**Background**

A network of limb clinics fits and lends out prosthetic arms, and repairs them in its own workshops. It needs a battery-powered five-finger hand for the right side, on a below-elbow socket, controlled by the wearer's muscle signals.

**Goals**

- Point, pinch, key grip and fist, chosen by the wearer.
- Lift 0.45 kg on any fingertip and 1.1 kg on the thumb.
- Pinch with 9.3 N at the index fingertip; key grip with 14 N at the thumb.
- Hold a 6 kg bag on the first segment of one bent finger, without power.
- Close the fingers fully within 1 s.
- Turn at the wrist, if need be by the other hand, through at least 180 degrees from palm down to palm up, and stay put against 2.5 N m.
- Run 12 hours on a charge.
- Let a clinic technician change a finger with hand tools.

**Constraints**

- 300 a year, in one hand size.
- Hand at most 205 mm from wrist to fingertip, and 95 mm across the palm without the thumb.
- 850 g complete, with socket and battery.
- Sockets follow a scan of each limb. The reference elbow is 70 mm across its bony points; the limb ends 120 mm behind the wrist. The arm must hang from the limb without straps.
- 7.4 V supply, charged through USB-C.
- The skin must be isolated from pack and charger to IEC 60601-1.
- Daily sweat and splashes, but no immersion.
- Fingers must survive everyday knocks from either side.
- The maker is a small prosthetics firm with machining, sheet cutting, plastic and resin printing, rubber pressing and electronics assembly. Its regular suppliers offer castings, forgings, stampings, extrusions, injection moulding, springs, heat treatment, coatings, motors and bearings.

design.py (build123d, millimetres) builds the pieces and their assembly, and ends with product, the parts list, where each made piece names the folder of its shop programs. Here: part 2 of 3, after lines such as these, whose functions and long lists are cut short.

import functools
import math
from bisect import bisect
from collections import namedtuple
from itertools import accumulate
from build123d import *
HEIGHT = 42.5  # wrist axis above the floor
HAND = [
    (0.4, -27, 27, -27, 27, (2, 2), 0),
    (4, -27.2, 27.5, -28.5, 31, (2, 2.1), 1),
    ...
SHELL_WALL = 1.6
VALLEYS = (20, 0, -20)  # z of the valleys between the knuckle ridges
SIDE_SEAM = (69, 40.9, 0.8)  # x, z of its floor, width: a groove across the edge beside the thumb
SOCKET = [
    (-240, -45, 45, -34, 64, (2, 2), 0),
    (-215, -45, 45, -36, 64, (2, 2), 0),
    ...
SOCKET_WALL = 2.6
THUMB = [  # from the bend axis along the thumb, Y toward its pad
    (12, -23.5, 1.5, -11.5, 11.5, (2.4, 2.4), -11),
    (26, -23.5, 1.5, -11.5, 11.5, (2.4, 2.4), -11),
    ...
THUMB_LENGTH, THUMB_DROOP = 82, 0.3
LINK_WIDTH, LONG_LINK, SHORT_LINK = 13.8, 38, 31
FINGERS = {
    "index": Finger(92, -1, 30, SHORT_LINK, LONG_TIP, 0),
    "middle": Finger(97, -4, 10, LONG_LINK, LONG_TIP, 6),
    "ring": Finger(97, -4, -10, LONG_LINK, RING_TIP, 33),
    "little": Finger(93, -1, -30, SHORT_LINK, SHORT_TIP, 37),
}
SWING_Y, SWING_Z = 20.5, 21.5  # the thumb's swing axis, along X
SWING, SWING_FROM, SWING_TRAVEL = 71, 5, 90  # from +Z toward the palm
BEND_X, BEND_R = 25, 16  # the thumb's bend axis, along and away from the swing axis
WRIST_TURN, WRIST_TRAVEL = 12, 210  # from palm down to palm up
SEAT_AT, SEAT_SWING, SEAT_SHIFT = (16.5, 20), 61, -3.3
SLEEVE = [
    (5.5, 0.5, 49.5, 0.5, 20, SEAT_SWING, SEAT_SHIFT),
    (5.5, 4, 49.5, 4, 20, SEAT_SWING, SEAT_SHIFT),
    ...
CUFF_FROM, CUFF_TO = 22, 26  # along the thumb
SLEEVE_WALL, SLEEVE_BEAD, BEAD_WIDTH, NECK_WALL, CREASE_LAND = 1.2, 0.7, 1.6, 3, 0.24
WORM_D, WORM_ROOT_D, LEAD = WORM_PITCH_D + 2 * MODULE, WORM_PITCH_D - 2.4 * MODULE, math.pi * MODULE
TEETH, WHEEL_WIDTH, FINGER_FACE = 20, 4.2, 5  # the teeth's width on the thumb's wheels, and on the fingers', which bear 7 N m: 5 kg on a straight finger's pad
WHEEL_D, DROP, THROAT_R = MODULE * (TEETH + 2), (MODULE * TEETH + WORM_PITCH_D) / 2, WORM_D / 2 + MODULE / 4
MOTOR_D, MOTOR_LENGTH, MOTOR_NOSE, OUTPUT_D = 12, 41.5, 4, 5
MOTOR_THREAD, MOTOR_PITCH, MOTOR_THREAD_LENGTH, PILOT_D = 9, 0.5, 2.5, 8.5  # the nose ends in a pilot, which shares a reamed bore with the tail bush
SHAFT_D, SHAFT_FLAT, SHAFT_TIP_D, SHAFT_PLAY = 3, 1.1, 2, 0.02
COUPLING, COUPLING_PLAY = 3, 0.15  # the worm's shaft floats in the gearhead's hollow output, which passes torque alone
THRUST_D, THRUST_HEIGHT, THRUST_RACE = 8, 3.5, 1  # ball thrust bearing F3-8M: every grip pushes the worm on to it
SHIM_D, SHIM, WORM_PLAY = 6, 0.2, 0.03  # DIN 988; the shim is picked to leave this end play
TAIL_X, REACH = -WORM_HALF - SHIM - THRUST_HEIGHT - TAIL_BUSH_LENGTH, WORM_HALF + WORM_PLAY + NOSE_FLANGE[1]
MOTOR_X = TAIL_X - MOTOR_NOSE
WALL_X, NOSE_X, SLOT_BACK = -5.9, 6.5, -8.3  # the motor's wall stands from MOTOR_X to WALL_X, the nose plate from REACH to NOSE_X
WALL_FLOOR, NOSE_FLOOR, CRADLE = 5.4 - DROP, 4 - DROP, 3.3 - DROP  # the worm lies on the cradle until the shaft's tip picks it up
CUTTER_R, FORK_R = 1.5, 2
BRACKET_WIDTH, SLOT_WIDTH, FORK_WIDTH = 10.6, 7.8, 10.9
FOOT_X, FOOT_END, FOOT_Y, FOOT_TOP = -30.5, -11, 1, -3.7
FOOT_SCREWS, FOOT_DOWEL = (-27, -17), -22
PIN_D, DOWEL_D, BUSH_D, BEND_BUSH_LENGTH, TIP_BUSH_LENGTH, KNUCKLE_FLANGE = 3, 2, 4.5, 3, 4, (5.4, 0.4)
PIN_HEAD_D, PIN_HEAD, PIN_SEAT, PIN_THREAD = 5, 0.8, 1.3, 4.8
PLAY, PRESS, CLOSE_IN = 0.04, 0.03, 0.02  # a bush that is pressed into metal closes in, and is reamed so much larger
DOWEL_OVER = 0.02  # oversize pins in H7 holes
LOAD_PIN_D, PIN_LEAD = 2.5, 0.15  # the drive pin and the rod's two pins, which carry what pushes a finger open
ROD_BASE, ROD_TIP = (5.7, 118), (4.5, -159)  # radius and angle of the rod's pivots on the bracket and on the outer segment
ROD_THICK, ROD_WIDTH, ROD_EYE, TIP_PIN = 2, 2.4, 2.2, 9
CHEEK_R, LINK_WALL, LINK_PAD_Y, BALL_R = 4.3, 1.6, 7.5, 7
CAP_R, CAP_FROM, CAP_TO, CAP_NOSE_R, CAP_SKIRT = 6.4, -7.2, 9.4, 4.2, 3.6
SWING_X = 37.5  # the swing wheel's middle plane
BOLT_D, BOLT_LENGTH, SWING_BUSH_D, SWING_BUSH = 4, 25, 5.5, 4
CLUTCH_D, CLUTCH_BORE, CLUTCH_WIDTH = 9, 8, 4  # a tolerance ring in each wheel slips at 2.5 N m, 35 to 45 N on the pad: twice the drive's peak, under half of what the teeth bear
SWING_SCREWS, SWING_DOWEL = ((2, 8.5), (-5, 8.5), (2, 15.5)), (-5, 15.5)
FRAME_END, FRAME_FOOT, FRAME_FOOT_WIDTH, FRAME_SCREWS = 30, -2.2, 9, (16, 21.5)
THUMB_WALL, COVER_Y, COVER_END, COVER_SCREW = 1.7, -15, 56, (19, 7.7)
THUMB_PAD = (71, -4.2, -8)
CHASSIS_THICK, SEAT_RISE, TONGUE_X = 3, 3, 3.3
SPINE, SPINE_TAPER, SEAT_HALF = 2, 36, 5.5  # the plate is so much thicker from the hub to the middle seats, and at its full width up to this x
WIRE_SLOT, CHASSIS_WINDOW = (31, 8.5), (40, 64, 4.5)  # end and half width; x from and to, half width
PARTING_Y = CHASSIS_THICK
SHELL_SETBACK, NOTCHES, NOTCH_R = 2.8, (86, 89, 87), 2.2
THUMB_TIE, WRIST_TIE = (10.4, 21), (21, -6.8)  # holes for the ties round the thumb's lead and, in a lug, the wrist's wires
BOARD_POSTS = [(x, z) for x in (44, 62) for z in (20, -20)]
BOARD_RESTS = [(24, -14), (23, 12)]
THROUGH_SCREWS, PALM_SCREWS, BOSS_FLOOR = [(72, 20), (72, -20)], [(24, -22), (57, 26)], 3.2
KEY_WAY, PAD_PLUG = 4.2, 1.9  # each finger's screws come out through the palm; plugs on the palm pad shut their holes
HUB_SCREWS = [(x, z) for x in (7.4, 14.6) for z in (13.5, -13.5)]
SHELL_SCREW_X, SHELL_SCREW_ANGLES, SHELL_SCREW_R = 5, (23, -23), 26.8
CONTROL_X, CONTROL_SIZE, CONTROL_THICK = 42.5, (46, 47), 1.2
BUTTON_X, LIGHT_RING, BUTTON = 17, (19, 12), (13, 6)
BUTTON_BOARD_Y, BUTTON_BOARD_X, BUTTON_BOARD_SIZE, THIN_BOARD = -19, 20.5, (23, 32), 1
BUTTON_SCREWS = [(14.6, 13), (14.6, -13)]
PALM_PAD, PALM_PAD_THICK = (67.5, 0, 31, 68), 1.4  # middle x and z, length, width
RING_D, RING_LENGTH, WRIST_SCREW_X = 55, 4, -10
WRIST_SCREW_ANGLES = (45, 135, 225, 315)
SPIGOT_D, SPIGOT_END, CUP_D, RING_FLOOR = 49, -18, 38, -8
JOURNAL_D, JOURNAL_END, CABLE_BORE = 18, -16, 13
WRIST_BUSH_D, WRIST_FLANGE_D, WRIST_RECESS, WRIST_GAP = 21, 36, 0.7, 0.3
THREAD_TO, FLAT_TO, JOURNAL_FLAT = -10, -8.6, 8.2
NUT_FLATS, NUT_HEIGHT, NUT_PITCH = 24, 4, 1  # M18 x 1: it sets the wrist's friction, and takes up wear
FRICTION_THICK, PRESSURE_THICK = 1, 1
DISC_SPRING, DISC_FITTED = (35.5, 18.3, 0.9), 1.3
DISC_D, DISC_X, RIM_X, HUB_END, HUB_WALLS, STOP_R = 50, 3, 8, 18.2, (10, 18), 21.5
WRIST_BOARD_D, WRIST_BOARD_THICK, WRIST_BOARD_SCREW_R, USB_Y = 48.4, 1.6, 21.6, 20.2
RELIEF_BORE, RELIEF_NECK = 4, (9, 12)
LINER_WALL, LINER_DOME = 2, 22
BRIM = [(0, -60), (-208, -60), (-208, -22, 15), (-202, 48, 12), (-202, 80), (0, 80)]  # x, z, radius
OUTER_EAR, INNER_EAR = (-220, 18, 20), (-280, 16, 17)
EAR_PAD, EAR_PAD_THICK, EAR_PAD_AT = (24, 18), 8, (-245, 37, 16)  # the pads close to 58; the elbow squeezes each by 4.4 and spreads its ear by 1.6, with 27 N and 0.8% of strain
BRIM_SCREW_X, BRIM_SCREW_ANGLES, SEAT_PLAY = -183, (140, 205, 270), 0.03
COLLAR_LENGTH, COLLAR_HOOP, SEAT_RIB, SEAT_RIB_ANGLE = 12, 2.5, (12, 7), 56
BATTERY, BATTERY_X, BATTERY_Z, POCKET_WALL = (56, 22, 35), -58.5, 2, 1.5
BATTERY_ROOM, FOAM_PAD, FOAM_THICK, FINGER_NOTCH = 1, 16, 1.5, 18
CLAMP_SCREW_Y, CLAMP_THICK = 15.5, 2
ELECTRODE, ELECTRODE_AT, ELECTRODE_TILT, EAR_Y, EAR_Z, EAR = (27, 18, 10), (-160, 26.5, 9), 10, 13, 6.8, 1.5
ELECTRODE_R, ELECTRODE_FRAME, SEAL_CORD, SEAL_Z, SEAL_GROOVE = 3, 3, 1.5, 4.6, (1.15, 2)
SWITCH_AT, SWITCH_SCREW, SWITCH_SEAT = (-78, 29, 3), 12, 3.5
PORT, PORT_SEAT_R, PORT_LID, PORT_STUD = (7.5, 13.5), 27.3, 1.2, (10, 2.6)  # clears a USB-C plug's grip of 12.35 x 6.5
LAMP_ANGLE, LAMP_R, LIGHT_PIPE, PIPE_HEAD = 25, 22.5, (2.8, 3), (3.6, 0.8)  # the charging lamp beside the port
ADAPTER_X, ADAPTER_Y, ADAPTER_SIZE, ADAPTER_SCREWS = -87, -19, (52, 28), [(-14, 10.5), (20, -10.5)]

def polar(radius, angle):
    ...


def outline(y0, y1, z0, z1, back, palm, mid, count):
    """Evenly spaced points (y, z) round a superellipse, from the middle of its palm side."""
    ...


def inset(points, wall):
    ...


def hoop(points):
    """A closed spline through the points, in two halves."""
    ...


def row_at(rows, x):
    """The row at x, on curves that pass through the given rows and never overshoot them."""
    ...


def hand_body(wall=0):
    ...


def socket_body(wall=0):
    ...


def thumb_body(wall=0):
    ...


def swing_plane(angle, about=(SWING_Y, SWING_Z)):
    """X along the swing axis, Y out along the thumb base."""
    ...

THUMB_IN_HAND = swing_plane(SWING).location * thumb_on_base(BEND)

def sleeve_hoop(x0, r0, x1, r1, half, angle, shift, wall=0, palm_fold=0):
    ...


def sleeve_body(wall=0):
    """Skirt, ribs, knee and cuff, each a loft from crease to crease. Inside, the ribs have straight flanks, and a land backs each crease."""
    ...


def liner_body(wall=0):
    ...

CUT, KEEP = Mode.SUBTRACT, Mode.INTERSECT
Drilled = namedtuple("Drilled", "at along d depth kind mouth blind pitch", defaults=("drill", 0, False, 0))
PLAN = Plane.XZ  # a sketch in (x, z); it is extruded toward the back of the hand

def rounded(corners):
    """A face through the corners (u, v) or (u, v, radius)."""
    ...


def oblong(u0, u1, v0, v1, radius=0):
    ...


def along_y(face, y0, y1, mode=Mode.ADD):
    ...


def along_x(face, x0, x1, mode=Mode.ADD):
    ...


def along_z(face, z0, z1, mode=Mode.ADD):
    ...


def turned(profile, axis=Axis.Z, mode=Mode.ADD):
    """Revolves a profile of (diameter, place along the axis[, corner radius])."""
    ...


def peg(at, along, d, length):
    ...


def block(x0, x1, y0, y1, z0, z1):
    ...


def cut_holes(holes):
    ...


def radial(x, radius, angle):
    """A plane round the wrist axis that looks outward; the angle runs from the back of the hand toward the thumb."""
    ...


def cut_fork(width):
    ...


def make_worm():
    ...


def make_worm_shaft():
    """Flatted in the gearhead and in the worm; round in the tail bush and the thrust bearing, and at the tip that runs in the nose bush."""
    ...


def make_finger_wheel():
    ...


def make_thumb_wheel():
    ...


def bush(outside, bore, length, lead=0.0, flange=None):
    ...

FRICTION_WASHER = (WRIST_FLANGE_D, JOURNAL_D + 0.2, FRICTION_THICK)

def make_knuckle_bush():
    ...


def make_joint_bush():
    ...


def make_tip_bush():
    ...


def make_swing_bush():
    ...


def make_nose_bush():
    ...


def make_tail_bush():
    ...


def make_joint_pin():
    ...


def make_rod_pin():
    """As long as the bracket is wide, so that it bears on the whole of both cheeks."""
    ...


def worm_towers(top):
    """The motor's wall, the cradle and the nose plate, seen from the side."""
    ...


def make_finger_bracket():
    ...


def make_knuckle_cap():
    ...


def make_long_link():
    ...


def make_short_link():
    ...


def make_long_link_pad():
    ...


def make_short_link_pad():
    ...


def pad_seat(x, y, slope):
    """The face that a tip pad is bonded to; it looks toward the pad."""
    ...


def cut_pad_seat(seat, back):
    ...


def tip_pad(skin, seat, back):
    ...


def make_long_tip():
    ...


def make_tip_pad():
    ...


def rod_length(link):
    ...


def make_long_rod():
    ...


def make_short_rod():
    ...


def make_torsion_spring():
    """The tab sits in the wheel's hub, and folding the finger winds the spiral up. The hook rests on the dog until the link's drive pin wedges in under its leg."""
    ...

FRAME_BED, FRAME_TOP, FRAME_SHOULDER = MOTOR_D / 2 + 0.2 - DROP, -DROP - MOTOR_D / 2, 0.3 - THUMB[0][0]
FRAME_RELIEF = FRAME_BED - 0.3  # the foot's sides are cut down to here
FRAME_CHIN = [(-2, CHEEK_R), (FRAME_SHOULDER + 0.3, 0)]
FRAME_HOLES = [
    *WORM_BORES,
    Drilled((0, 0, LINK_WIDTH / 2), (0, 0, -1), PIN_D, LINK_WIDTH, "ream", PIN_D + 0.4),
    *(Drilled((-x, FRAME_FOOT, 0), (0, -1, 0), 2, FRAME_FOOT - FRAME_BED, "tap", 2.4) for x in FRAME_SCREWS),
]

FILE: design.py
def frame_crown():
    return rounded([(FRAME_TOP, -LINK_WIDTH / 2, 6), (FRAME_TOP, LINK_WIDTH / 2, 6), (9, LINK_WIDTH / 2), (9, -LINK_WIDTH / 2)])


def make_thumb_frame():
    with BuildPart() as frame:
        with BuildSketch():
            add(rounded([(-FRAME_END, FRAME_FOOT), (-FRAME_END, FRAME_BED), (MOTOR_X, FRAME_BED), *worm_towers(FRAME_TOP - 0.2), (NOSE_X, -5, 2),
                         (3.2, CHEEK_R, CHEEK_R), (*FRAME_CHIN[0], CHEEK_R), FRAME_CHIN[1], (FRAME_CHIN[1][0], FRAME_FOOT, CUTTER_R)]))
        extrude(amount=LINK_WIDTH / 2, both=True)
        along_x(frame_crown(), -FRAME_END, NOSE_X, KEEP)
        for side in (1, -1):
            along_y(oblong(-FRAME_END - 3, FRAME_SHOULDER, side * FRAME_FOOT_WIDTH / 2, side * LINK_WIDTH, CUTTER_R), FRAME_RELIEF, 9, CUT)
        cut_fork(FORK_WIDTH)
        cut_holes(FRAME_HOLES)
    return frame.part


def make_worm_guard():
    """Fills the frame's crown over the worm: it keeps the sleeve out and the grease in."""
    with BuildPart() as guard:
        along_z(oblong(WALL_X + 0.1, REACH - 0.1, FRAME_TOP - 3, CRADLE, CUTTER_R), -LINK_WIDTH, LINK_WIDTH)
        along_x(frame_crown(), WALL_X, REACH, KEEP)
        with BuildSketch(Plane.YZ.offset(WALL_X)):
            SlotCenterPoint((0, 0), (-DROP, 0), WORM_D + 0.6)
        extrude(amount=REACH - WALL_X, mode=CUT)
    return guard.part


COVER_SCREWS = [(COVER_SCREW[0], COVER_Y - 1, side * COVER_SCREW[1]) for side in (1, -1)]


def neck_band(outer, inner, x0, x1):
    """A band round the thumb's neck, between two depths under its skin."""
    wires = [hoop([(x0, y, z) for y, z in inset(outline(*row_at(THUMB, CUFF_FROM)[1:], 24), depth)]) for depth in (outer, inner)]
    return Solid.extrude(Face(wires[0], wires[1:]), (x1 - x0, 0, 0))


@functools.cache
def thumb_shell():
    """Housing and cover in one: a grooved neck under the sleeve's cuff, a bed for the frame, bosses for the cover's screws."""
    start = THUMB[0][0]
    with BuildPart() as room:
        add(thumb_body(THUMB_WALL))
        add(neck_band(0, NECK_WALL, 0, CUFF_TO + 2), mode=CUT)
        along_z(rounded([(COVER_END + 6, -30), (COVER_END + 6, -7), (COVER_END - 14, 0), (THUMB_LENGTH, 9), (THUMB_LENGTH, -30)]), -15, 15, CUT)
        add(block(start + 1.2, FRAME_END + 1.5, FRAME_FOOT, 9, -15, 15), mode=CUT)
        for x, _, z in COVER_SCREWS:
            for y, inner in ((-9, MOTOR_D / 2 + 0.2), (COVER_Y, 4.9)):
                add(block(x - 2.6, x + 2.6, -25, y, *sorted((math.copysign(inner, z), 2 * z))), mode=CUT)
        add(block(FRAME_END - 5, FRAME_END - 1, FRAME_FOOT - 1.5, 9, -15, 15), mode=CUT)
        add(block(start, FRAME_END + 0.5, FRAME_BED - 1, FRAME_FOOT, -FRAME_FOOT_WIDTH / 2 - 0.1, FRAME_FOOT_WIDTH / 2 + 0.1))  # a channel locates the frame's foot
        add(block(start, start + 1.4, FRAME_BED - 1, FRAME_FOOT + 0.8, -FRAME_FOOT_WIDTH / 2 - 1, FRAME_FOOT_WIDTH / 2 + 1))
    with BuildPart() as shell:
        add(thumb_body())
        add(neck_band(-1, SLEEVE_WALL + 0.05, 0, CUFF_TO), mode=CUT)
        add(neck_band(-1, SLEEVE_WALL + SLEEVE_BEAD, CUFF_TO - BEAD_WIDTH - 0.3, CUFF_TO), mode=CUT)
        add(room.part, mode=CUT)
    return shell.part


def make_thumb_housing():
    nail = Solid.extrude(PLAN.offset(25) * oblong(COVER_END + 7, THUMB_LENGTH - 3, -5.5, 5.5, 4.5), (0, 18, 0)) - thumb_body(0.4)
    whole = thumb_shell()
    with BuildPart() as housing:
        add(whole)
        add(block(0, COVER_END, -30, COVER_Y, -15, 15), mode=CUT)
        add(nail, mode=CUT)
        cut_pad_seat(pad_seat(*THUMB_PAD), 16)
        cut_holes([Drilled((x, 0.3, 0), (0, -1, 0), 2.2, 3, mouth=4.88) for x in FRAME_SCREWS] + [Drilled(at, (0, 1, 0), 1.35, 8) for at in COVER_SCREWS])
    return housing.part


def make_thumb_cover():
    tongue = (block(COVER_END - 4, COVER_END + 2, -25, COVER_Y - 1, -2.5, 2.5) & thumb_body(THUMB_WALL + 0.15)) - thumb_body(THUMB_WALL + 1.1)
    whole = thumb_shell()
    with BuildPart() as cover:
        add(whole)
        add(block(0, COVER_END - 0.2, -30, COVER_Y, -15, 15), mode=KEEP)
        add(block(COVER_END - 3.8, COVER_END - 1, -20.6, -19.2, -2, 2))
        add(tongue)  # hooks under the housing's tip
        cut_holes([Drilled(at, (0, way, 0), d, depth) for at in COVER_SCREWS for way, d, depth in ((1, 1.9, 1), (-1, 3.5, 8))])
    return cover.part


def make_thumb_pad():
    return tip_pad(thumb_body(), pad_seat(*THUMB_PAD), 16)


def sleeve_seat(wall, r0, r1):
    """The oval of the sleeve's skirt less a wall, between two heights over its seat."""
    x0, _, x1, _, *rest = SLEEVE[0]
    return Solid.extrude(Face(sleeve_hoop(x0, r0, x1, r0, *rest, wall)), swing_plane(SEAT_SWING).y_dir * (r1 - r0))


def sleeve_beads():
    """One bead is stretched into the groove of the palm's collar, the other into that of the thumb's neck; the sleeve rolls back for service."""
    foot = SLEEVE[0][1] + 0.2
    skirt = sleeve_seat(SLEEVE_WALL / 2, foot, foot + BEAD_WIDTH) - sleeve_seat(SLEEVE_WALL + SLEEVE_BEAD + 0.1, 0, 9)
    return [skirt, THUMB_IN_HAND * neck_band(SLEEVE_WALL / 2, SLEEVE_WALL + SLEEVE_BEAD + 0.1, CUFF_TO - BEAD_WIDTH - 0.2, CUFF_TO - 0.2)]


def make_thumb_sleeve():
    with BuildPart() as sleeve:
        add(sleeve_body())
        add(sleeve_body(SLEEVE_WALL), mode=CUT)
        add(sleeve_beads())
    return sleeve.part


# ======== Palm
SWING_DRIVE = Plane((SWING_X, SWING_Y, SWING_Z), x_dir=(0, 0, 1), z_dir=(-1, 0, 0)).location
FINGER_SCREWS = [(f.x + x, f.y + FOOT_Y + CHASSIS_THICK, f.z) for f in FINGERS.values() for x in FOOT_SCREWS]
CHASSIS_HOLES = [
    *(Drilled((x, y - CHASSIS_THICK, z), (0, 1, 0), 2.2, 2 * CHASSIS_THICK - y) for x, y, z in FINGER_SCREWS),
    *(Drilled((x, CHASSIS_THICK, z), (0, -1, 0), 4.3, CHASSIS_THICK - y, "counterbore") for x, y, z in FINGER_SCREWS if y < CHASSIS_THICK),
    *(Drilled((f.x + FOOT_DOWEL, f.y + FOOT_Y, f.z), (0, 1, 0), DOWEL_D + 0.05, CHASSIS_THICK - f.y - FOOT_Y, "ream", DOWEL_D + 0.6) for f in FINGERS.values()),
    *(Drilled((SWING_X - z, -SPINE, SWING_Z + x), (0, 1, 0), 2.2, CHASSIS_THICK + SPINE) for x, z in SWING_SCREWS),
    *(Drilled((SWING_X - z, -SPINE, SWING_Z + x), (0, 1, 0), 4.3, SPINE, "counterbore") for x, z in SWING_SCREWS),
    Drilled((SWING_X - SWING_DOWEL[1], CHASSIS_THICK, SWING_Z + SWING_DOWEL[0]), (0, -1, 0), DOWEL_D + 0.05, CHASSIS_THICK + SPINE, "ream", DOWEL_D + 0.6),
    *(Drilled((x, -SEAT_RISE, z), (0, 1, 0), 2, SEAT_RISE + CHASSIS_THICK, "tap", 2.4) for x, z in BOARD_POSTS),
    *(Drilled((x, 0, z), (0, 1, 0), 2.2, CHASSIS_THICK) for x, z in THROUGH_SCREWS),
    *(Drilled((x, CHASSIS_THICK, z), (0, -1, 0), 3.2, CHASSIS_THICK + SPINE) for x, z in (THUMB_TIE, WRIST_TIE)),
    *(Drilled((x, CHASSIS_THICK, z), (0, -1, 0), 2, CHASSIS_THICK + SPINE, "tap", 2.4) for x, z in PALM_SCREWS),
    *(Drilled((x, CHASSIS_THICK, z), (0, -1, 0), 3.2, CHASSIS_THICK + SPINE, mouth=6.8) for x, z in HUB_SCREWS),
]


def chassis_plan():
    index, middle, _, little = (f.x + FOOT_END for f in FINGERS.values())
    (slot_end, slot), (lug, lug_z), (window_from, window_to, window) = WIRE_SLOT, WRIST_TIE, CHASSIS_WINDOW
    with BuildSketch() as plan:
        add(rounded([(TONGUE_X, slot), (TONGUE_X, 19, 2), (13, 28, 4), (49, 28, 5), (58, 35.5, 4), (index, 35.5, 2), (index, 24.5), (77, 24.5, 3), (77, 15.5, 3), (middle, 15.5),
                     (middle, 4.5), (82, 4.5, 3), (82, -4.5, 3), (middle, -4.5), (middle, -15.5), (77, -15.5, 3), (77, -24.5, 3), (little, -24.5), (little, -35.5, 2),
                     (58, -35.5, 4), (49, -28, 5), (17, -28, 4), (TONGUE_X, -19, 2), (TONGUE_X, -slot),
                     (lug - 5, -slot, 3), (lug - 2.5, lug_z + 3, 2), (lug + 2, lug_z + 3, 2), (lug + 4.5, -slot, 3), (slot_end, -slot, 3), (slot_end, slot, 3)]))
        add(oblong(window_from, window_to, -window, window, 4), mode=CUT)
    return plan.sketch


def make_chassis():
    middle = FINGERS["middle"]
    seat_from, seat_to, outer, inner = middle.x + FOOT_X, middle.x + FOOT_END, middle.z + SEAT_HALF, middle.z - SEAT_HALF
    post_x, post_z = (v + 3 for v in max(BOARD_POSTS))
    edge = [(0, 30), (SPINE_TAPER, 30), (SPINE_TAPER + 11, post_z, 6), (post_x, post_z, 3), (post_x, outer, 3), (seat_to, outer)]
    with BuildPart() as chassis:
        along_y(rounded(edge + [(x, -z, *radius) for x, z, *radius in edge[::-1]]), -SPINE, 0)
        along_y(chassis_plan(), -SPINE, 0, KEEP)
        along_y(chassis_plan(), 0, CHASSIS_THICK)
        for side in (1, -1):  # raised seats give the knuckles their arch
            along_y(rounded([(seat_from, side * inner, 3.5), (seat_to, side * inner), (seat_to, side * outer), (seat_from, side * outer, 3.5)]), -SEAT_RISE, -SPINE)
        with BuildSketch(PLAN):
            with Locations(*BOARD_POSTS):
                Circle(2.25)
            with Locations(*BOARD_RESTS):
                Circle(1.5)
        extrude(amount=SEAT_RISE)
        cut_holes(CHASSIS_HOLES)
    return chassis.part


def knuckle_line(wall=0):
    """The shells seen from the back: each finger has its own edge, with a notch between two fingers."""
    (index, middle, ring, little), (a, b, c) = (f.x - SHELL_SETBACK - wall for f in FINGERS.values()), VALLEYS
    with BuildSketch() as plan:
        add(rounded([(-5, 50), (index - 7, 50), (index, 35, 4), (index, a), (middle, a), (ring, c), (little, c), (little, -35, 4), (little - 7, -50), (-5, -50)]))
        for x, z in zip(NOTCHES, VALLEYS):
            with Locations((x + 15, z)):
                SlotOverall(30 + 2 * wall, 2 * (NOTCH_R + wall), mode=CUT)
    return plan.sketch


def half_shell(side, bosses):
    """The back (-1) or the palm (1) half of the hand's skin, hollow but for its bosses, with a window for each finger."""
    with BuildPart() as room:
        add(hand_body(SHELL_WALL))
        along_y(knuckle_line(1.3), *sorted((PARTING_Y - side, 40 * side)), KEEP)
        add(bosses, mode=CUT)
    with BuildPart() as shell:
        add(hand_body())
        along_y(knuckle_line(), *sorted((PARTING_Y, 40 * side)), KEEP)
        add(room.part, mode=CUT)
        for f in FINGERS.values():
            with BuildSketch(Plane.YZ.offset(f.x + CAP_FROM - 0.5)):
                SlotCenterPoint((f.y - DROP + 1, f.z), (f.y - DROP, f.z), 2 * CAP_R + 0.6)
                add(oblong(f.y - DROP, f.y, f.z - CAP_R - 0.3, f.z + CAP_R + 0.3))
            with BuildSketch(Plane.YZ.offset(f.x - (7 if side > 0 else 5.5))):
                add(oblong(f.y - DROP + 1.5, 20, f.z - 8.1, f.z + 8.1))
        extrude(amount=10, mode=CUT)
    return shell.part


SHELL_SCREW_SEATS = [radial(SHELL_SCREW_X, SHELL_SCREW_R, a) for a in SHELL_SCREW_ANGLES]


def side_seam():
    x, floor, width = SIDE_SEAM
    return block(x - width / 2, x + width / 2, -15, PARTING_Y, floor, floor + 3)


def make_back_shell():
    pads = [peg(radial(SHELL_SCREW_X, DISC_D / 2, a).origin, radial(0, 1, a).z_dir, 6, 4) for a in SHELL_SCREW_ANGLES]
    half = half_shell(-1, pads + [peg((x, 0, z), (0, -1, 0), 6.4, 30) for x, z in THROUGH_SCREWS])
    with BuildPart() as shell:
        add(half)
        with BuildSketch(PLAN):
            with Locations((BUTTON_X, 0)):
                SlotOverall(LIGHT_RING[0] + 0.3, LIGHT_RING[1] + 0.3, rotation=90)
        extrude(amount=40, mode=CUT)
        add(side_seam(), mode=CUT)
        cut_holes([Drilled(p.origin, p.z_dir * way, d, 3, mouth=mouth) for p in SHELL_SCREW_SEATS for way, d, mouth in ((1, 4.6, 0), (-1, 2.2, 4.6))])
        cut_holes([Drilled((x, 0, z), (0, -1, 0), 3, 5.5, mouth=3.6) for x, z in THROUGH_SCREWS])
    return shell.part


def shell_lip(side, x0, x1, outer, inner):
    """A strip in (x, z) along the thumb (1) or little finger (-1) edge, between two depths under the skin."""
    edge = [(x, row_at(HAND, x)[4 if side > 0 else 3]) for x in (x0 + (x1 - x0) * k / 10 for k in range(11))]
    a, b = ([Vector(x, z - side * depth) for x, z in edge] for depth in (outer, inner))
    return Face(Wire([Edge.make_spline(a), Edge.make_line(a[-1], b[-1]), Edge.make_spline(b[::-1]), Edge.make_line(b[0], a[0])]))


def make_palm_shell():
    screws, floor = THROUGH_SCREWS + PALM_SCREWS, SLEEVE[0][1]
    half = half_shell(1, [peg((x, 0, z), (0, 1, 0), 7, 40) for x, z in screws] + [sleeve_seat(-2.1, floor - 0.9, 20)])
    with BuildPart() as shell:
        add(half)
        add(sleeve_seat(-1.7, floor - 1.1, floor))  # the sleeve stands on a ledge, round a grooved collar
        add(sleeve_seat(-0.9, floor, 20), mode=CUT)
        add([sleeve_seat(SLEEVE_WALL + SLEEVE_BEAD, floor - 1, floor + 3), sleeve_seat(SLEEVE_WALL + 0.05, floor + BEAD_WIDTH + 0.3, floor + 3)])
        add(sleeve_seat(NECK_WALL, floor - 1.5, 20), mode=CUT)
        for side, x0, x1 in ((-1, 12, 82), (1, 52, 80)):  # lips that locate the back shell
            along_y(shell_lip(side, x0, x1, 1.1, SHELL_WALL + 1.1), PARTING_Y + 0.2, PARTING_Y + 1.4)
            along_y(shell_lip(side, x0 + 0.5, x1 - 0.5, SHELL_WALL + 0.2, SHELL_WALL + 1.2), PARTING_Y - 1.5, PARTING_Y + 1.2)
        add([peg((x, y, z), (0, 1, 0), d, 30) for x, z in screws for y, d in ((0, 2.3), (PARTING_Y + BOSS_FLOOR, 4.5))], mode=CUT)
        add([peg(at, (0, 1, 0), KEY_WAY, 20) for at in FINGER_SCREWS], mode=CUT)
    return shell.part


def palm_pad_plan():
    with BuildSketch() as plan:
        with Locations(PALM_PAD[:2]):
            RectangleRounded(*PALM_PAD[2:], 5)
        with Locations(*THROUGH_SCREWS, PALM_SCREWS[1]):
            Circle(2.4, mode=CUT)
    return plan.sketch


def palm_skin(x, z):
    _, _, top, z0, z1, _, fullness, mid = row_at(HAND, x)
    return mid + (top - mid) * (1 - abs((2 * z - z0 - z1) / (z1 - z0)) ** fullness) ** (1 / fullness)


def make_palm_pad():
    plugs = [peg((x, palm_skin(x, z) - PAD_PLUG, z), (0, 1, 0), KEY_WAY + 0.2, 9) for x, _, z in FINGER_SCREWS]
    with BuildPart() as pad:
        along_y(palm_pad_plan(), PARTING_Y, 30)
        add(hand_body(-PALM_PAD_THICK), mode=KEEP)
        add(hand_body() - plugs, mode=CUT)
    return pad.part


BUTTON_FLOOR = BUTTON_BOARD_Y - THIN_BOARD
BUTTON_SEAT = Plane((BUTTON_X, BUTTON_FLOOR, 0), x_dir=(1, 0, 0), z_dir=(0, -1, 0))
KEY_HEIGHT, KEY_TRAVEL, BUTTON_FLANGE = 1.6, 0.2, 1  # the tactile switch under the button
BUTTON_PLAY = 0.3  # over the flange, so that no tolerance holds the switch down
FILM, BUTTON_PIP = 0.1, 0.5  # a film under the light ring keeps the button in and water out
RING_FOOT = KEY_HEIGHT + FILM


def under_skin(depth):
    return BUTTON_SEAT.location.inverse() * hand_body(depth)


def light_ring_flange():
    with BuildSketch() as flange:
        SlotOverall(LIGHT_RING[0] + 2, LIGHT_RING[1] + 2, rotation=90)
    return flange.sketch


def make_light_ring():
    with BuildPart() as flange:
        along_z(light_ring_flange(), RING_FOOT, 10)
        add(under_skin(SHELL_WALL + 0.05), mode=KEEP)
    with BuildPart() as ring:
        with BuildSketch(Plane.XY.offset(RING_FOOT)):
            SlotOverall(*LIGHT_RING, rotation=90)
        extrude(amount=10)
        add(under_skin(0), mode=KEEP)
        add(flange.part)
        with BuildSketch():
            SlotOverall(BUTTON[0] + 0.5, BUTTON[1] + 0.5, rotation=90)
        extrude(amount=10, mode=CUT)
        with BuildSketch():  # room for the button's flange
            SlotOverall(LIGHT_RING[0] - 2, LIGHT_RING[1] - 2, rotation=90)
        extrude(amount=RING_FOOT + BUTTON_PIP + BUTTON_FLANGE + BUTTON_PLAY, mode=CUT)
    return ring.part


def make_button():
    with BuildPart() as button:
        with BuildSketch(Plane.XY.offset(RING_FOOT + BUTTON_PIP)):
            SlotOverall(*BUTTON, rotation=90)
        extrude(amount=10)
        add(under_skin(0), mode=KEEP)
        with BuildSketch(Plane.XY.offset(RING_FOOT + BUTTON_PIP)):
            SlotOverall(BUTTON[0] + 2, BUTTON[1] + 2, rotation=90)
        extrude(amount=BUTTON_FLANGE)
        add(peg((0, 0, RING_FOOT), (0, 0, 1), 2.5, BUTTON_PIP))
    return button.part


def make_button_film():
    with BuildPart() as film:
        extrude(light_ring_flange(), amount=FILM)
    return film.part


def board(size, thick, holes):
    with BuildPart() as plate:
        with BuildSketch():
            RectangleRounded(*size, 2) if isinstance(size, tuple) else Circle(size / 2)
            with Locations(*holes):
                Circle(1.1, mode=CUT)
        extrude(amount=thick)
    return plate.part


CONTROL_BOARD = (CONTROL_SIZE, CONTROL_THICK, [(x - CONTROL_X, z) for x, z in BOARD_POSTS])
BUTTON_BOARD = (BUTTON_BOARD_SIZE, THIN_BOARD, [(x - BUTTON_BOARD_X, z) for x, z in BUTTON_SCREWS])
WRIST_BOARD = (WRIST_BOARD_D, WRIST_BOARD_THICK, [polar(WRIST_BOARD_SCREW_R, a) for a in WRIST_SCREW_ANGLES])
ADAPTER_BOARD = (ADAPTER_SIZE, THIN_BOARD, ADAPTER_SCREWS)


def make_control_board():
    return board(*CONTROL_BOARD)


def make_button_board():
    return board(*BUTTON_BOARD)


def make_wrist_board():
    return board(*WRIST_BOARD)


def make_adapter_board():
    return board(*ADAPTER_BOARD)


# ======== Wrist
RING_OUTSIDE = [(SPIGOT_D - 1.6, SPIGOT_END), (SPIGOT_D, SPIGOT_END + 0.8), (SPIGOT_D, -RING_LENGTH), (RING_D - 0.6, -RING_LENGTH), (RING_D, 0.3 - RING_LENGTH), (RING_D, -0.8), (RING_D - 1.6, 0)]
RING_INSIDE = [(WRIST_FLANGE_D + 1, 0), (WRIST_FLANGE_D + 1, -WRIST_RECESS), (WRIST_BUSH_D + 1, -WRIST_RECESS), (WRIST_BUSH_D, -WRIST_RECESS - 0.5), (WRIST_BUSH_D, RING_FLOOR), (CUP_D, RING_FLOOR), (CUP_D, SPIGOT_END)]
RING_HOLES = [
    *(Drilled(p.origin, -p.z_dir, 3, (SPIGOT_D - CUP_D) / 2 + 0.2, "tap") for p in (radial(WRIST_SCREW_X, SPIGOT_D / 2, a) for a in WRIST_SCREW_ANGLES)),
    *(Drilled(radial(SPIGOT_END, WRIST_BOARD_SCREW_R, a).origin, (1, 0, 0), 2, 4.2, "tap", 2.4, blind=True) for a in WRIST_SCREW_ANGLES),
    *(Drilled((SPIGOT_END, USB_Y + 1.1, side * 4.3), (1, 0, 0), 3, 1.5, blind=True) for side in (1, -1)),  # room for the legs of the USB-C socket
    Drilled((mark := radial(-RING_LENGTH / 2, RING_D / 2, WRIST_SCREW_ANGLES[0])).origin, -mark.z_dir, 1.2, 0.8, blind=True),  # lines the ring up with the socket's first hole
]
STOP_DEPTH = 2.4


def make_wrist_ring():
    with BuildPart() as ring:
        turned(RING_OUTSIDE + RING_INSIDE, Axis.X)
        with BuildSketch(Plane.YZ):  # the stop pin's track
            end = WRIST_TRAVEL / 2 - math.degrees(0.25 / STOP_R)
            SlotArc(Edge.make_circle(STOP_R, start_angle=180 - end, end_angle=180 + end), DOWEL_D + 0.5)
        extrude(amount=-STOP_DEPTH, mode=CUT)
        cut_holes(RING_HOLES)
    return ring.part


HUB_JOURNAL = [(JOURNAL_D - 1, JOURNAL_END), (JOURNAL_D - 0.08, JOURNAL_END + 0.5), (JOURNAL_D - 0.08, WRIST_GAP), (DISC_D, WRIST_GAP)]
HUB_HOLES = [
    *(Drilled((x, -SPINE, z), (0, -1, 0), 3, 6, "tap", 3.5, blind=True) for x, z in HUB_SCREWS),
    *(Drilled((x, BUTTON_BOARD_Y, z), (0, 1, 0), 2, 4.8, "tap", 2.4, blind=True) for x, z in BUTTON_SCREWS),
    *(Drilled(p.origin, -p.z_dir, 2, 4.2, "tap", blind=True) for p in (radial(SHELL_SCREW_X, DISC_D / 2, a) for a in SHELL_SCREW_ANGLES)),
    Drilled((RIM_X, -STOP_R, 0), (-1, 0, 0), DOWEL_D, RIM_X - WRIST_GAP, "ream", DOWEL_D + 0.6),
]


def make_wrist_hub():
    inner, outer = HUB_WALLS
    with BuildPart() as hub:
        turned([(CABLE_BORE + 1, JOURNAL_END), *HUB_JOURNAL, (DISC_D, HUB_END), (CABLE_BORE, HUB_END), (CABLE_BORE, JOURNAL_END + 0.5)], Axis.X)
        along_x(oblong(JOURNAL_FLAT, JOURNAL_D, -JOURNAL_D, JOURNAL_D), JOURNAL_END, FLAT_TO, CUT)
        with BuildSketch(Plane.YZ.offset(DISC_X)):  # two walls carry the chassis and the button board; a rim joins them
            Circle(DISC_D)
            add(rounded([(-SPINE, inner), (-SPINE, outer), (-30, outer), (-30, -outer), (-SPINE, -outer), (-SPINE, -inner), (-14, -inner, 4), (-14, inner, 4)]), mode=CUT)
        extrude(amount=HUB_END, mode=CUT)
        along_x(oblong(-30, BUTTON_BOARD_Y, -30, 30), RIM_X, HUB_END, CUT)
        along_x(oblong(-30, 0, -inner, inner), RIM_X, HUB_END, CUT)
        cut_holes(HUB_HOLES)
    return hub.part


WRIST_BUSH = [(WRIST_BUSH_D - 0.6, RING_FLOOR + 0.2), (WRIST_BUSH_D + 0.06, RING_FLOOR + 0.8), (WRIST_BUSH_D + 0.06, -WRIST_RECESS), (WRIST_FLANGE_D, -WRIST_RECESS), (WRIST_FLANGE_D, WRIST_GAP)]


def make_wrist_bush():
    with BuildPart() as sleeve:
        turned([(JOURNAL_D, WRIST_BUSH[0][1]), *WRIST_BUSH, (JOURNAL_D + 0.8, WRIST_GAP), (JOURNAL_D, WRIST_GAP - 0.4)], Axis.X)
    return sleeve.part


def make_strain_relief():
    """A funnel on the wrist board: its neck grips the wires, so that the wrist's twist stays off their solder joints."""
    with BuildPart() as funnel:
        turned([(11, 0), (16, 0), (16, 1), (13, 1), (RELIEF_BORE + 2.2, RELIEF_NECK[0]), (RELIEF_BORE + 2.2, RELIEF_NECK[1]),
                (RELIEF_BORE + 0.6, RELIEF_NECK[1]), (RELIEF_BORE, RELIEF_NECK[1] - 0.5), (RELIEF_BORE, RELIEF_NECK[0] - 0.5)])
    return funnel.part


def make_friction_washer():
    return bush(*FRICTION_WASHER)


def make_pressure_washer():
    """Spreads the spring's force over the acetal. The journal's flat turns it, so no torque reaches the nut."""
    with BuildSketch() as hole:
        Circle(JOURNAL_D / 2 + 0.1)
        add(oblong(JOURNAL_FLAT + 0.1, JOURNAL_D, -JOURNAL_D, JOURNAL_D), mode=CUT)
    with BuildPart() as washer:
        with BuildSketch():
            Circle(WRIST_FLANGE_D / 2)
            add(hole.sketch, mode=CUT)
        extrude(amount=PRESSURE_THICK)
    return washer.part

def on_socket(x, angle, depth):
    """A plane that lies a depth under the socket's skin and looks outward."""
    def point(x, angle):
        _, _, y1, z0, z1, *_ = row_at(SOCKET, x)
        c, s = polar(1, angle)
        return Vector(x, -y1 * c, (z0 + z1) / 2 + (z1 - z0) / 2 * s)
    out = (point(x + 1, angle) - point(x - 1, angle)).cross(point(x, angle + 1) - point(x, angle - 1)).normalized()
    return Plane(point(x, angle) - out * depth, z_dir=out)


WRIST_SCREW_SEATS = [radial(WRIST_SCREW_X, 27.3, a + WRIST_TURN) for a in WRIST_SCREW_ANGLES]
BRIM_SEATS = [on_socket(BRIM_SCREW_X, a, 0.3) for a in BRIM_SCREW_ANGLES]
BRIM_BOSSES = [seat.offset(0.1 - SOCKET_WALL) for seat in BRIM_SEATS]
SWITCH_PLANE = Plane(SWITCH_AT, x_dir=(1, 0, 0), z_dir=(0, 1, 0))
ELECTRODE_SEATS = [Plane((ELECTRODE_AT[0], side * ELECTRODE_AT[1], ELECTRODE_AT[2]), x_dir=(*polar(1, -side * ELECTRODE_TILT), 0), z_dir=(*polar(1, side * (90 - ELECTRODE_TILT)), 0)) for side in (-1, 1)]
ADAPTER_PLANE = Plane((ADAPTER_X, ADAPTER_Y, BATTERY_Z), x_dir=(1, 0, 0), z_dir=(0, -1, 0))
PORT_SEAT = radial(SPIGOT_END - WRIST_BOARD_THICK - 1.6, PORT_SEAT_R, 180 + WRIST_TURN)
LAMP_SEAT = radial(SPIGOT_END - WRIST_BOARD_THICK - 1.2, PORT_SEAT_R + 0.4, 180 + WRIST_TURN + LAMP_ANGLE)
EAR_SEATS = [Plane((EAR_PAD_AT[0], side * EAR_PAD_AT[1], EAR_PAD_AT[2]), x_dir=(0, 0, 1), z_dir=(0, -side, 0)) for side in (1, -1)]
CLAMP_SCREWS = [(BATTERY_X, side * CLAMP_SCREW_Y, BATTERY_Z) for side in (1, -1)]


def brim(ear):
    return rounded([*BRIM[:3], ear, *BRIM[3:]])


def port_lid(play=0):
    """The cap's lid, with a lip for a fingernail and the strap to its stud."""
    with BuildSketch() as lid:
        add(oblong(-PORT[0] / 2 - 3 - play, PORT[0] / 2 + 1.5 + play, -PORT[1] / 2 - 1.2 - play, PORT[1] / 2 + 1.2 + play, 2.5))
        SlotCenterPoint((PORT_STUD[0] / 2, 0), (PORT_STUD[0], 0), 5 + 2 * play)
    return lid.sketch


def electrode_outline(grow=0):
    (a, b), radius = (size / 2 + grow for size in ELECTRODE[:2]), ELECTRODE_R + grow
    return oblong(-a, a, -b, b, radius)


def make_outer_socket():
    with BuildPart() as room:
        add(socket_body(SOCKET_WALL))
        along_x(oblong(-40, 40, -40, 40), SPIGOT_END, 0, CUT)
        with BuildSketch(SWITCH_PLANE):  # flat bed for the power switch
            SlotOverall(36, 18)
        extrude(amount=10, mode=CUT)
    with BuildPart() as socket:
        add(socket_body())
        along_y(brim(OUTER_EAR), -60, 60, KEEP)
        add(room.part, mode=CUT)
        turned([(0, SPIGOT_END - 1), (SPIGOT_D + 0.3, SPIGOT_END - 1), (SPIGOT_D + 0.3, -RING_LENGTH - 0.8), (SPIGOT_D + 1.9, -RING_LENGTH), (0, -RING_LENGTH)], Axis.X, CUT)
        for seat in WRIST_SCREW_SEATS + BRIM_SEATS:
            cut_holes([Drilled(seat.origin, seat.z_dir, 7.6, 3), Drilled(seat.origin, -seat.z_dir, 3.2, 4)])
        cut_holes([Drilled(LAMP_SEAT.origin, LAMP_SEAT.z_dir, PIPE_HEAD[0] + 0.3, 3), Drilled(LAMP_SEAT.origin, -LAMP_SEAT.z_dir, LIGHT_PIPE[0] + 0.1, 4)])
        with BuildSketch(SWITCH_PLANE.offset(SWITCH_SEAT)):
            SlotOverall(34, 13)
        extrude(amount=10, mode=CUT)
        with BuildSketch(SWITCH_PLANE):
            Circle(4.8)
            with GridLocations(2 * SWITCH_SCREW, 1, 2, 1):
                Circle(1.15)
        extrude(amount=10, mode=CUT)
        with BuildSketch(PORT_SEAT):  # the charging port
            RectangleRounded(*PORT, 1)
            with Locations((PORT_STUD[0], 0)):
                Circle(PORT_STUD[1] / 2 + 0.05)
        extrude(amount=-7, mode=CUT)
        extrude(PORT_SEAT * port_lid(0.5), amount=5, mode=CUT)
    return socket.part


def make_port_cap():
    with BuildPart() as cap:
        extrude(port_lid(), amount=PORT_LID)
        with BuildSketch():
            RectangleRounded(PORT[0] + 0.3, PORT[1] + 0.3, 1.15)
            RectangleRounded(PORT[0] - 2.3, PORT[1] - 2.3, 0.8, mode=CUT)
            with Locations((PORT_STUD[0], 0)):
                Circle(PORT_STUD[1] / 2)
        extrude(amount=-2)
    return cap.part


def ear_pad_outline():
    with BuildSketch() as pad:
        SlotOverall(*EAR_PAD)
    return pad.sketch


def make_ear_pad():
    with BuildPart() as pad:  # closed-cell foam
        extrude(ear_pad_outline(), amount=EAR_PAD_THICK)
    return pad.part


def socket_seats():
    """What bears in the outer socket: two hoops with the screws' bosses between them, and a rib on each corner of the battery pocket."""
    with BuildPart() as seats:
        for x in (BRIM_SCREW_X - COLLAR_LENGTH / 2, BRIM_SCREW_X + COLLAR_LENGTH / 2 - COLLAR_HOOP):
            along_x(oblong(-70, 70, -70, 70), x, x + COLLAR_HOOP)
        add([peg(seat.origin, -seat.z_dir, COLLAR_LENGTH - 2, 14) for seat in BRIM_SEATS])
        with BuildSketch(Plane.YZ.offset(BATTERY_X - 0.5)):
            with Locations((0, BATTERY_Z)):
                for side in (1, -1):
                    Rectangle(90, SEAT_RIB[1], rotation=side * SEAT_RIB_ANGLE)
        extrude(amount=-SEAT_RIB[0])
        add(socket_body(SOCKET_WALL + SEAT_PLAY), mode=KEEP)
    return seats.part


def make_inner_socket():
    length, thick, wide = (size + 2 * BATTERY_ROOM for size in BATTERY)
    ears = [seat * Pos(0, side * EAR_Y, EAR_Z) for seat in ELECTRODE_SEATS for side in (1, -1)]
    posts = [ADAPTER_PLANE * Pos(u, v) for u, v in ADAPTER_BOARD[2]]
    bosses = [(Plane(p), 5.5, 1.8, 5.3) for p in ears] + [(Plane(p), 5, 1.8, 6) for p in posts]
    bosses += [(Plane(at, z_dir=(1, 0, 0)), 5.5, 1.8, 6) for at in CLAMP_SCREWS]
    seats = socket_seats()
    with BuildPart() as limb:
        add(liner_body(LINER_WALL))
        for seat in EAR_SEATS:  # a flat for each pad
            extrude(seat * ear_pad_outline(), amount=-EAR_PAD_THICK, mode=CUT)
    with BuildPart() as liner:
        add(liner_body())
        along_y(brim(INNER_EAR), -60, 60, KEEP)
        for seat in ELECTRODE_SEATS:  # a frame round each window holds its seal
            extrude(seat.offset(EAR_Z) * electrode_outline(ELECTRODE_FRAME), amount=-EAR_Z - 2)
        with BuildSketch(Plane.YZ.offset(BATTERY_X)):  # battery pocket
            with Locations((0, BATTERY_Z)):
                RectangleRounded(thick + 2 * POCKET_WALL, wide + 2 * POCKET_WALL, 4)
        extrude(amount=-length - LINER_DOME)
        add([peg(p.origin, -p.z_dir, d, depth + 2) for p, d, _, depth in bosses])
        add(seats)
        add(limb.part, mode=CUT)
        with BuildSketch(Plane.YZ.offset(BATTERY_X)):
            with Locations((0, BATTERY_Z)):
                RectangleRounded(thick, wide, 2.5)
        extrude(amount=-length, mode=CUT)
        with BuildSketch(Plane.XY.offset(BATTERY_Z)):  # two notches let finger and thumb grip the pack
            with Locations((BATTERY_X, 0)):
                SlotOverall(2 * FINGER_NOTCH, FINGER_NOTCH)
        extrude(amount=wide, both=True, mode=CUT)
        for seat in ELECTRODE_SEATS:
            extrude(seat * electrode_outline(0.25), amount=10, both=True, mode=CUT)
            extrude(seat.offset(SEAL_Z) * electrode_outline(SEAL_GROOVE[0]), amount=SEAL_GROOVE[1] / 2, both=True, mode=CUT)
        add([peg(p.origin, -p.z_dir, pilot, depth) for p, _, pilot, depth in bosses], mode=CUT)
        add([peg(p.offset(1).origin, -p.z_dir, 4, 5.4) for p in BRIM_BOSSES], mode=CUT)
    return liner.part


def make_battery_clamp():
    with BuildPart() as clamp:
        with BuildSketch():
            SlotCenterToCenter(2 * CLAMP_SCREW_Y, 8)
            with GridLocations(2 * CLAMP_SCREW_Y, 1, 2, 1):
                Circle(1.25, mode=CUT)
        extrude(amount=CLAMP_THICK)
    return clamp.part


# ======== Bought pieces
def make_gearmotor():
    pilot = PILOT_D - 0.02
    with BuildPart() as motor:  # encoder, motor, gearhead, and the nose with its thread and pilot
        turned([(0, -MOTOR_LENGTH), (MOTOR_D - 0.6, -MOTOR_LENGTH), (MOTOR_D - 0.6, 4 - MOTOR_LENGTH), (MOTOR_D, 4 - MOTOR_LENGTH), (MOTOR_D, -14), (MOTOR_D - 0.5, -13.7),
                (MOTOR_D, -13.4), (MOTOR_D, 0), (MOTOR_THREAD, 0), (MOTOR_THREAD, MOTOR_THREAD_LENGTH), (pilot, MOTOR_THREAD_LENGTH), (pilot, MOTOR_NOSE - 0.15),
                (pilot - 0.3, MOTOR_NOSE), (OUTPUT_D, MOTOR_NOSE), (OUTPUT_D, -2), (0, -2)])
    return motor.part


def make_motor_shaft():
    """The gearhead's hollow output, with a D-shaped socket."""
    with BuildPart() as output:
        add(peg((0, 0, -2), (0, 0, 1), OUTPUT_D - PLAY, MOTOR_NOSE + 1.8))
        with BuildSketch(Plane.XY.offset(MOTOR_NOSE)):
            Circle((SHAFT_D + COUPLING_PLAY) / 2)
            add(oblong(SHAFT_FLAT + PLAY, SHAFT_D, -SHAFT_D, SHAFT_D), mode=CUT)
        extrude(amount=-COUPLING, mode=CUT)
    return output.part


def make_tolerance_ring():
    with BuildPart() as ring:
        add(bush(CLUTCH_D + PRESS, CLUTCH_BORE - PRESS, CLUTCH_WIDTH, 0.2))
        add(block(0, CLUTCH_D, -0.2, 0.2, 0, CLUTCH_WIDTH), mode=CUT)
    return ring.part


def dowel(d, length, lead=0.2):
    with BuildPart() as pin:
        Cylinder(d / 2, length, align=(Align.CENTER, Align.CENTER, Align.MIN))
        chamfer(pin.edges().filter_by(GeomType.CIRCLE), lead)
    return pin.part


def screw(d, length, head_d, head, form, key=0.0, pointed=False):
    """A cap, pan, button or countersunk screw, with a hexagon socket (key) or a cross recess."""
    crown = {"cap": [(d, 0), (head_d, 0), (head_d, head - 0.2), (head_d - 0.4, head), (0, head)],
             "pan": [(d, 0), (head_d, 0), (head_d, head, 0.55 * head), (0, head)],
             "button": [(d, 0), (head_d, 0), (head_d, 0.25), (0.68 * head_d, head, 1.5), (0, head)],
             "countersunk": [(d, -head), (head_d, 0), (0, 0)]}[form]
    point = [(0.2 * d, -length), (d, 0.8 * d - length)] if pointed else [(0.76 * d, -length), (d, 0.12 * d - length)]
    with BuildPart() as bolt:
        turned([(0, -length), *point, *crown])
        with BuildSketch(Plane.XY.offset(crown[-1][1])):
            if key:
                RegularPolygon(key / 2, 6, major_radius=False)
            else:
                Rectangle(head_d / 2, head_d / 8)
                Rectangle(head_d / 8, head_d / 2)
        extrude(amount=-0.55 * head, mode=CUT)
    return bolt.part


def make_shoulder_bolt():
    with BuildPart() as bolt:
        turned([(0, -BOLT_LENGTH - 4), (2.4, -BOLT_LENGTH - 4), (3, -BOLT_LENGTH - 3.7), (3, -BOLT_LENGTH), (BOLT_D - PLAY, -BOLT_LENGTH), (BOLT_D - PLAY, 0), (6, 0), (6, 3, 0.4), (0, 3)])
        with BuildSketch(Plane.XY.offset(3)):
            RegularPolygon(1, 6, major_radius=False)
        extrude(amount=-1.6, mode=CUT)
    return bolt.part


def make_wrist_nut():
    with BuildPart() as nut:
        with BuildSketch():
            RegularPolygon(NUT_FLATS / 2, 6, major_radius=False)
            Circle(JOURNAL_D / 2, mode=CUT)
        extrude(amount=NUT_HEIGHT)
    return nut.part


def make_disc_spring():
    outside, bore, thick = DISC_SPRING
    with BuildPart() as spring:
        turned([(outside, 0), (outside, thick), (bore, DISC_FITTED), (bore, DISC_FITTED - thick)])
    return spring.part


def make_battery():
    with BuildPart() as pack:
        Box(*BATTERY)
        fillet(pack.edges().filter_by(Axis.X), 3)
    return pack.part


def make_foam_pad():
    with BuildPart() as pad:
        Box(FOAM_PAD, FOAM_PAD, FOAM_THICK, align=(Align.CENTER, Align.CENTER, Align.MIN))
    return pad.part


def make_light_pipe():
    (d, length), (head_d, head) = LIGHT_PIPE, PIPE_HEAD
    with BuildPart() as pipe:
        turned([(0, -length), (d, -length), (d, 0), (head_d, 0), (head_d, head, 0.6), (0, head)])
    return pipe.part


def make_electrode():
    with BuildPart() as electrode:
        extrude(electrode_outline(), amount=ELECTRODE[2] - 0.5)
        with BuildSketch():  # three skin contacts
            with GridLocations(9, 1, 3, 1):
                RectangleRounded(4, 12, 1)
        extrude(amount=-0.5)
        with BuildSketch(Plane.XY.offset(EAR_Z)):
            SlotCenterToCenter(2 * EAR_Y, 6, rotation=90)
            with GridLocations(1, 2 * EAR_Y, 1, 2):
                Circle(1.2, mode=CUT)
        extrude(amount=EAR)
    return electrode.part


def make_electrode_seal():
    path = electrode_outline(SEAL_GROOVE[0] / 2).outer_wire()
    with BuildPart() as seal:
        with BuildSketch(Plane(path @ 0, z_dir=path % 0)):
            Circle(SEAL_CORD / 2)
        sweep(path=path)
    return seal.part


def make_power_switch():
    with BuildPart() as switch:
        with BuildSketch():
            SlotOverall(32, 15)
        extrude(amount=-9)
        with BuildSketch():
            with GridLocations(2 * SWITCH_SCREW, 1, 2, 1):
                Circle(1)
        extrude(amount=-5.5, mode=CUT)
        turned([(0, 0), (9, 0), (9, SWITCH_SEAT + 0.5), (7, SWITCH_SEAT + 0.5), (7, SWITCH_SEAT + 2, 0.8), (0, SWITCH_SEAT + 2)])
    return switch.part


# ======== Where the pieces stand
HOME = Pos(0, 0, HEIGHT)
RING_AT = HOME * Rot(-WRIST_TURN, 0, 0)
BASE_AT = HOME * swing_plane(SWING).location
THUMB_AT = HOME * THUMB_IN_HAND
SWING_AT, BEND_AT = HOME * SWING_DRIVE, THUMB_AT * Rot(0, 180, 0)
Linkage = namedtuple("Linkage", "knuckle link tip rod")
Drive = namedtuple("Drive", "name at wheel")


def facing(x, y, z, way, x_dir=None):
    return Plane((x, y, z), x_dir=x_dir, z_dir=way).location


def middle_joint(link, flex):
    """How far the crossed rod bends the middle joint at a knuckle angle."""
    x, y = polar(ROD_BASE[0], ROD_BASE[1] - flex)
    span = math.hypot(x - link, y)
    between = math.acos((span ** 2 + ROD_TIP[0] ** 2 - rod_length(link) ** 2) / (2 * span * ROD_TIP[0]))
    return math.degrees(math.atan2(y, x - link) + between) - 360 - ROD_TIP[1]


def linkage(f):
    knuckle = HOME * Pos(f.x, f.y, f.z)
    link = knuckle * Rot(0, 0, f.flex)
    tip = link * Pos(f.link, 0) * Rot(0, 0, middle_joint(f.link, f.flex))
    a, b = (knuckle * Pos(*polar(*ROD_BASE))).position, (tip * Pos(*polar(*ROD_TIP))).position
    return Linkage(knuckle, link, tip, facing(*a, (0, 0, 1), b - a))


def on_worm(drive, x):
    return drive.at * facing(x, -DROP, 0, (1, 0, 0), (0, -1, 0))


def in_mesh(drive, x):
    """On the worm's axis, turned so that its thread lies between the wheel's teeth."""
    tooth = Plane(drive.at.inverse() * drive.wheel).x_dir
    return on_worm(drive, x) * Rot(0, 0, 180 - TEETH * (math.degrees(math.atan2(tooth.Y, tooth.X)) + 90))


def from_side(place, z, side, x=0, y=0):
    """On one side face of a joint, looking inward."""
    return place * facing(x, y, side * z, (0, 0, -side))


def spot(place, x=0, y=0, z=0):
    return [round(v, 3) for v in (place * Pos(x, y, z)).position]


def way(place, x, y, z):
    return [round(v, 5) for v in (place * Pos(x, y, z)).position - place.position]


def copies(piece, *numbers):
    return [f"{piece}-{n}" for n in numbers]


BACK, PALM, AHEAD, BEHIND, SIDES = (0, -1, 0), (0, 1, 0), (1, 0, 0), (-1, 0, 0), (1, -1)
LINKAGES = [linkage(f) for f in FINGERS.values()]
INDEX, MIDDLE, RING, LITTLE = LINKAGES
DRIVES = [Drive(name, f.knuckle, f.link) for name, f in zip(FINGERS, LINKAGES)] + [
    Drive("thumb swing", SWING_AT, BASE_AT * facing(SWING_X, 0, 0, BEHIND, (0, 0, 1))),
    Drive("thumb bend", BEND_AT, BASE_AT * facing(BEND_X, BEND_R, 0, (0, 0, -1), AHEAD)),
]
CONTROL_AT = HOME * facing(CONTROL_X, -SEAT_RISE, 0, BACK, AHEAD)
BUTTON_BOARD_AT = HOME * facing(BUTTON_BOARD_X, BUTTON_BOARD_Y, 0, BACK, AHEAD)
WRIST_BOARD_AT = RING_AT * facing(SPIGOT_END, 0, 0, BEHIND, (0, 0, 1))
ADAPTER_AT, SWITCH_PLACE = HOME * ADAPTER_PLANE.location, HOME * SWITCH_PLANE.location
KEY_AT = HOME * BUTTON_SEAT.location
BATTERY_AT = HOME * Pos(BATTERY_X - BATTERY_ROOM - BATTERY[0] / 2, 0, BATTERY_Z)
BATTERY_FACES = [facing(*(size / 2 * v for size, v in zip(BATTERY, out)), out) for out in (AHEAD, BEHIND, PALM, BACK, (0, 0, 1), (0, 0, -1))]
ELECTRODES_AT = [HOME * seat.location for seat in ELECTRODE_SEATS]

if __name__ == "__main__":
    bracket, cap, wheel, spring, worm = make_finger_bracket(), make_knuckle_cap(), make_finger_wheel(), make_torsion_spring(), make_worm()
    long_link, short_link, long_pad, short_pad = make_long_link(), make_short_link(), make_long_link_pad(), make_short_link_pad()
    long_rod, short_rod, long_tip, finger_pad, joint_pin = make_long_rod(), make_short_rod(), make_long_tip(), make_tip_pad(), make_joint_pin()
    thumb_wheel, knuckle_bush, joint_bush, swing_bush = make_thumb_wheel(), make_knuckle_bush(), make_joint_bush(), make_swing_bush()
    tip_bush, nose_bush, clutch, foam_pad = make_tip_bush(), make_nose_bush(), make_tolerance_ring(), make_foam_pad()
    gearmotor, motor_shaft, electrode, seal = make_gearmotor(), make_motor_shaft(), make_electrode(), make_electrode_seal()
    thrust_cage, thrust_race = bush(THRUST_D, SHAFT_D + 0.2, THRUST_HEIGHT - THRUST_RACE), bush(THRUST_D - 0.2, SHAFT_D, THRUST_RACE)
    shim, insert = bush(SHIM_D, SHAFT_D + 0.05, SHIM), extrude(Circle(1.5) - Circle(1), -4)
    worm_shaft, tail_bush, rod_pin, ear_pad = make_worm_shaft(), make_tail_bush(), make_rod_pin(), make_ear_pad()
    dowel_6, dowel_10, tip_pin, drive_pin = (dowel(d + DOWEL_OVER, length) for d, length in ((DOWEL_D, 6), (DOWEL_D, 10), (LOAD_PIN_D, TIP_PIN), (LOAD_PIN_D, 14)))
    pan_5, pan_6, pan_10, pin_screw = screw(2, 5, 4, 1.6, "pan"), screw(2, 6, 4, 1.6, "pan"), screw(2, 10, 4, 1.6, "pan"), screw(2, 4, PIN_HEAD_D, PIN_HEAD, "pan", 1.5)
    cap_8, sunk_m3, sunk_m2 = screw(2, 8, 3.8, 2, "cap", 1.5), screw(3, 10, 6.72, 1.86, "countersunk", 2), screw(2, 5, 4.48, 1.24, "countersunk", 1.3)
    button_m3, pan_8, washer_m3, washer_m2 = screw(3, 8, 5.7, 1.65, "button", 2), screw(2, 8, 4, 1.6, "pan"), bush(7, 3.2, 0.5), bush(5, 2.2, 0.3)
    brim_insert, brim_screw = extrude(Circle(2) - Circle(1.5), -4), screw(3, 6, 5.7, 1.65, "button", 2)
    tapping_17, tapping_22 = (screw(d, length, head_d, 0.83 * d, "pan", pointed=True) for d, length, head_d in ((1.7, 6, 3.2), (2.2, 6.5, 4.2)))
    boards = [(CONTROL_AT, CONTROL_BOARD), (BUTTON_BOARD_AT, BUTTON_BOARD), (WRIST_BOARD_AT, WRIST_BOARD)]

    assembly = Compound(children=[
        HOME * make_outer_socket(),  # Outer socket-1
        HOME * PORT_SEAT.location * make_port_cap(),  # Port cap-1
        HOME * make_inner_socket(),  # Inner socket-1
        *[HOME * boss.location * brim_insert for boss in BRIM_BOSSES],  # Brim insert
        *[HOME * seat.location * washer_m3 for seat in BRIM_SEATS],  # Brim washer
        *[HOME * seat.offset(0.5).location * brim_screw for seat in BRIM_SEATS],  # Brim screw
        *[HOME * seat.location * ear_pad for seat in EAR_SEATS],  # Ear pad
        HOME * LAMP_SEAT.location * make_light_pipe(),  # Light pipe-1
        BATTERY_AT * make_battery(),  # Battery-1
        *[BATTERY_AT * face * foam_pad for face in BATTERY_FACES],  # Foam pad
        HOME * facing(BATTERY_X, 0, BATTERY_Z, AHEAD, PALM) * make_battery_clamp(),  # Battery clamp-1
        *[HOME * facing(x + CLAMP_THICK, y, z, AHEAD) * tapping_22 for x, y, z in CLAMP_SCREWS],  # Clamp screw
        *[at * electrode for at in ELECTRODES_AT],  # Electrode
        *[at * Pos(0, 0, SEAL_Z) * seal for at in ELECTRODES_AT],  # Electrode O-ring
        *[at * Pos(0, side * EAR_Y, EAR_Z + EAR) * tapping_22 for at in ELECTRODES_AT for side in SIDES],  # Electrode screw
        ADAPTER_AT * make_adapter_board(),  # Adapter board-1
        *[ADAPTER_AT * Pos(u, v, THIN_BOARD) * tapping_22 for u, v in ADAPTER_BOARD[2]],  # Adapter screw
        SWITCH_PLACE * make_power_switch(),  # Power switch-1
        *[SWITCH_PLACE * Pos(side * SWITCH_SCREW, 0, SWITCH_SEAT) * washer_m2 for side in SIDES],  # Switch washer
        *[SWITCH_PLACE * Pos(side * SWITCH_SCREW, 0, SWITCH_SEAT + 0.3) * pan_8 for side in SIDES],  # Switch screw
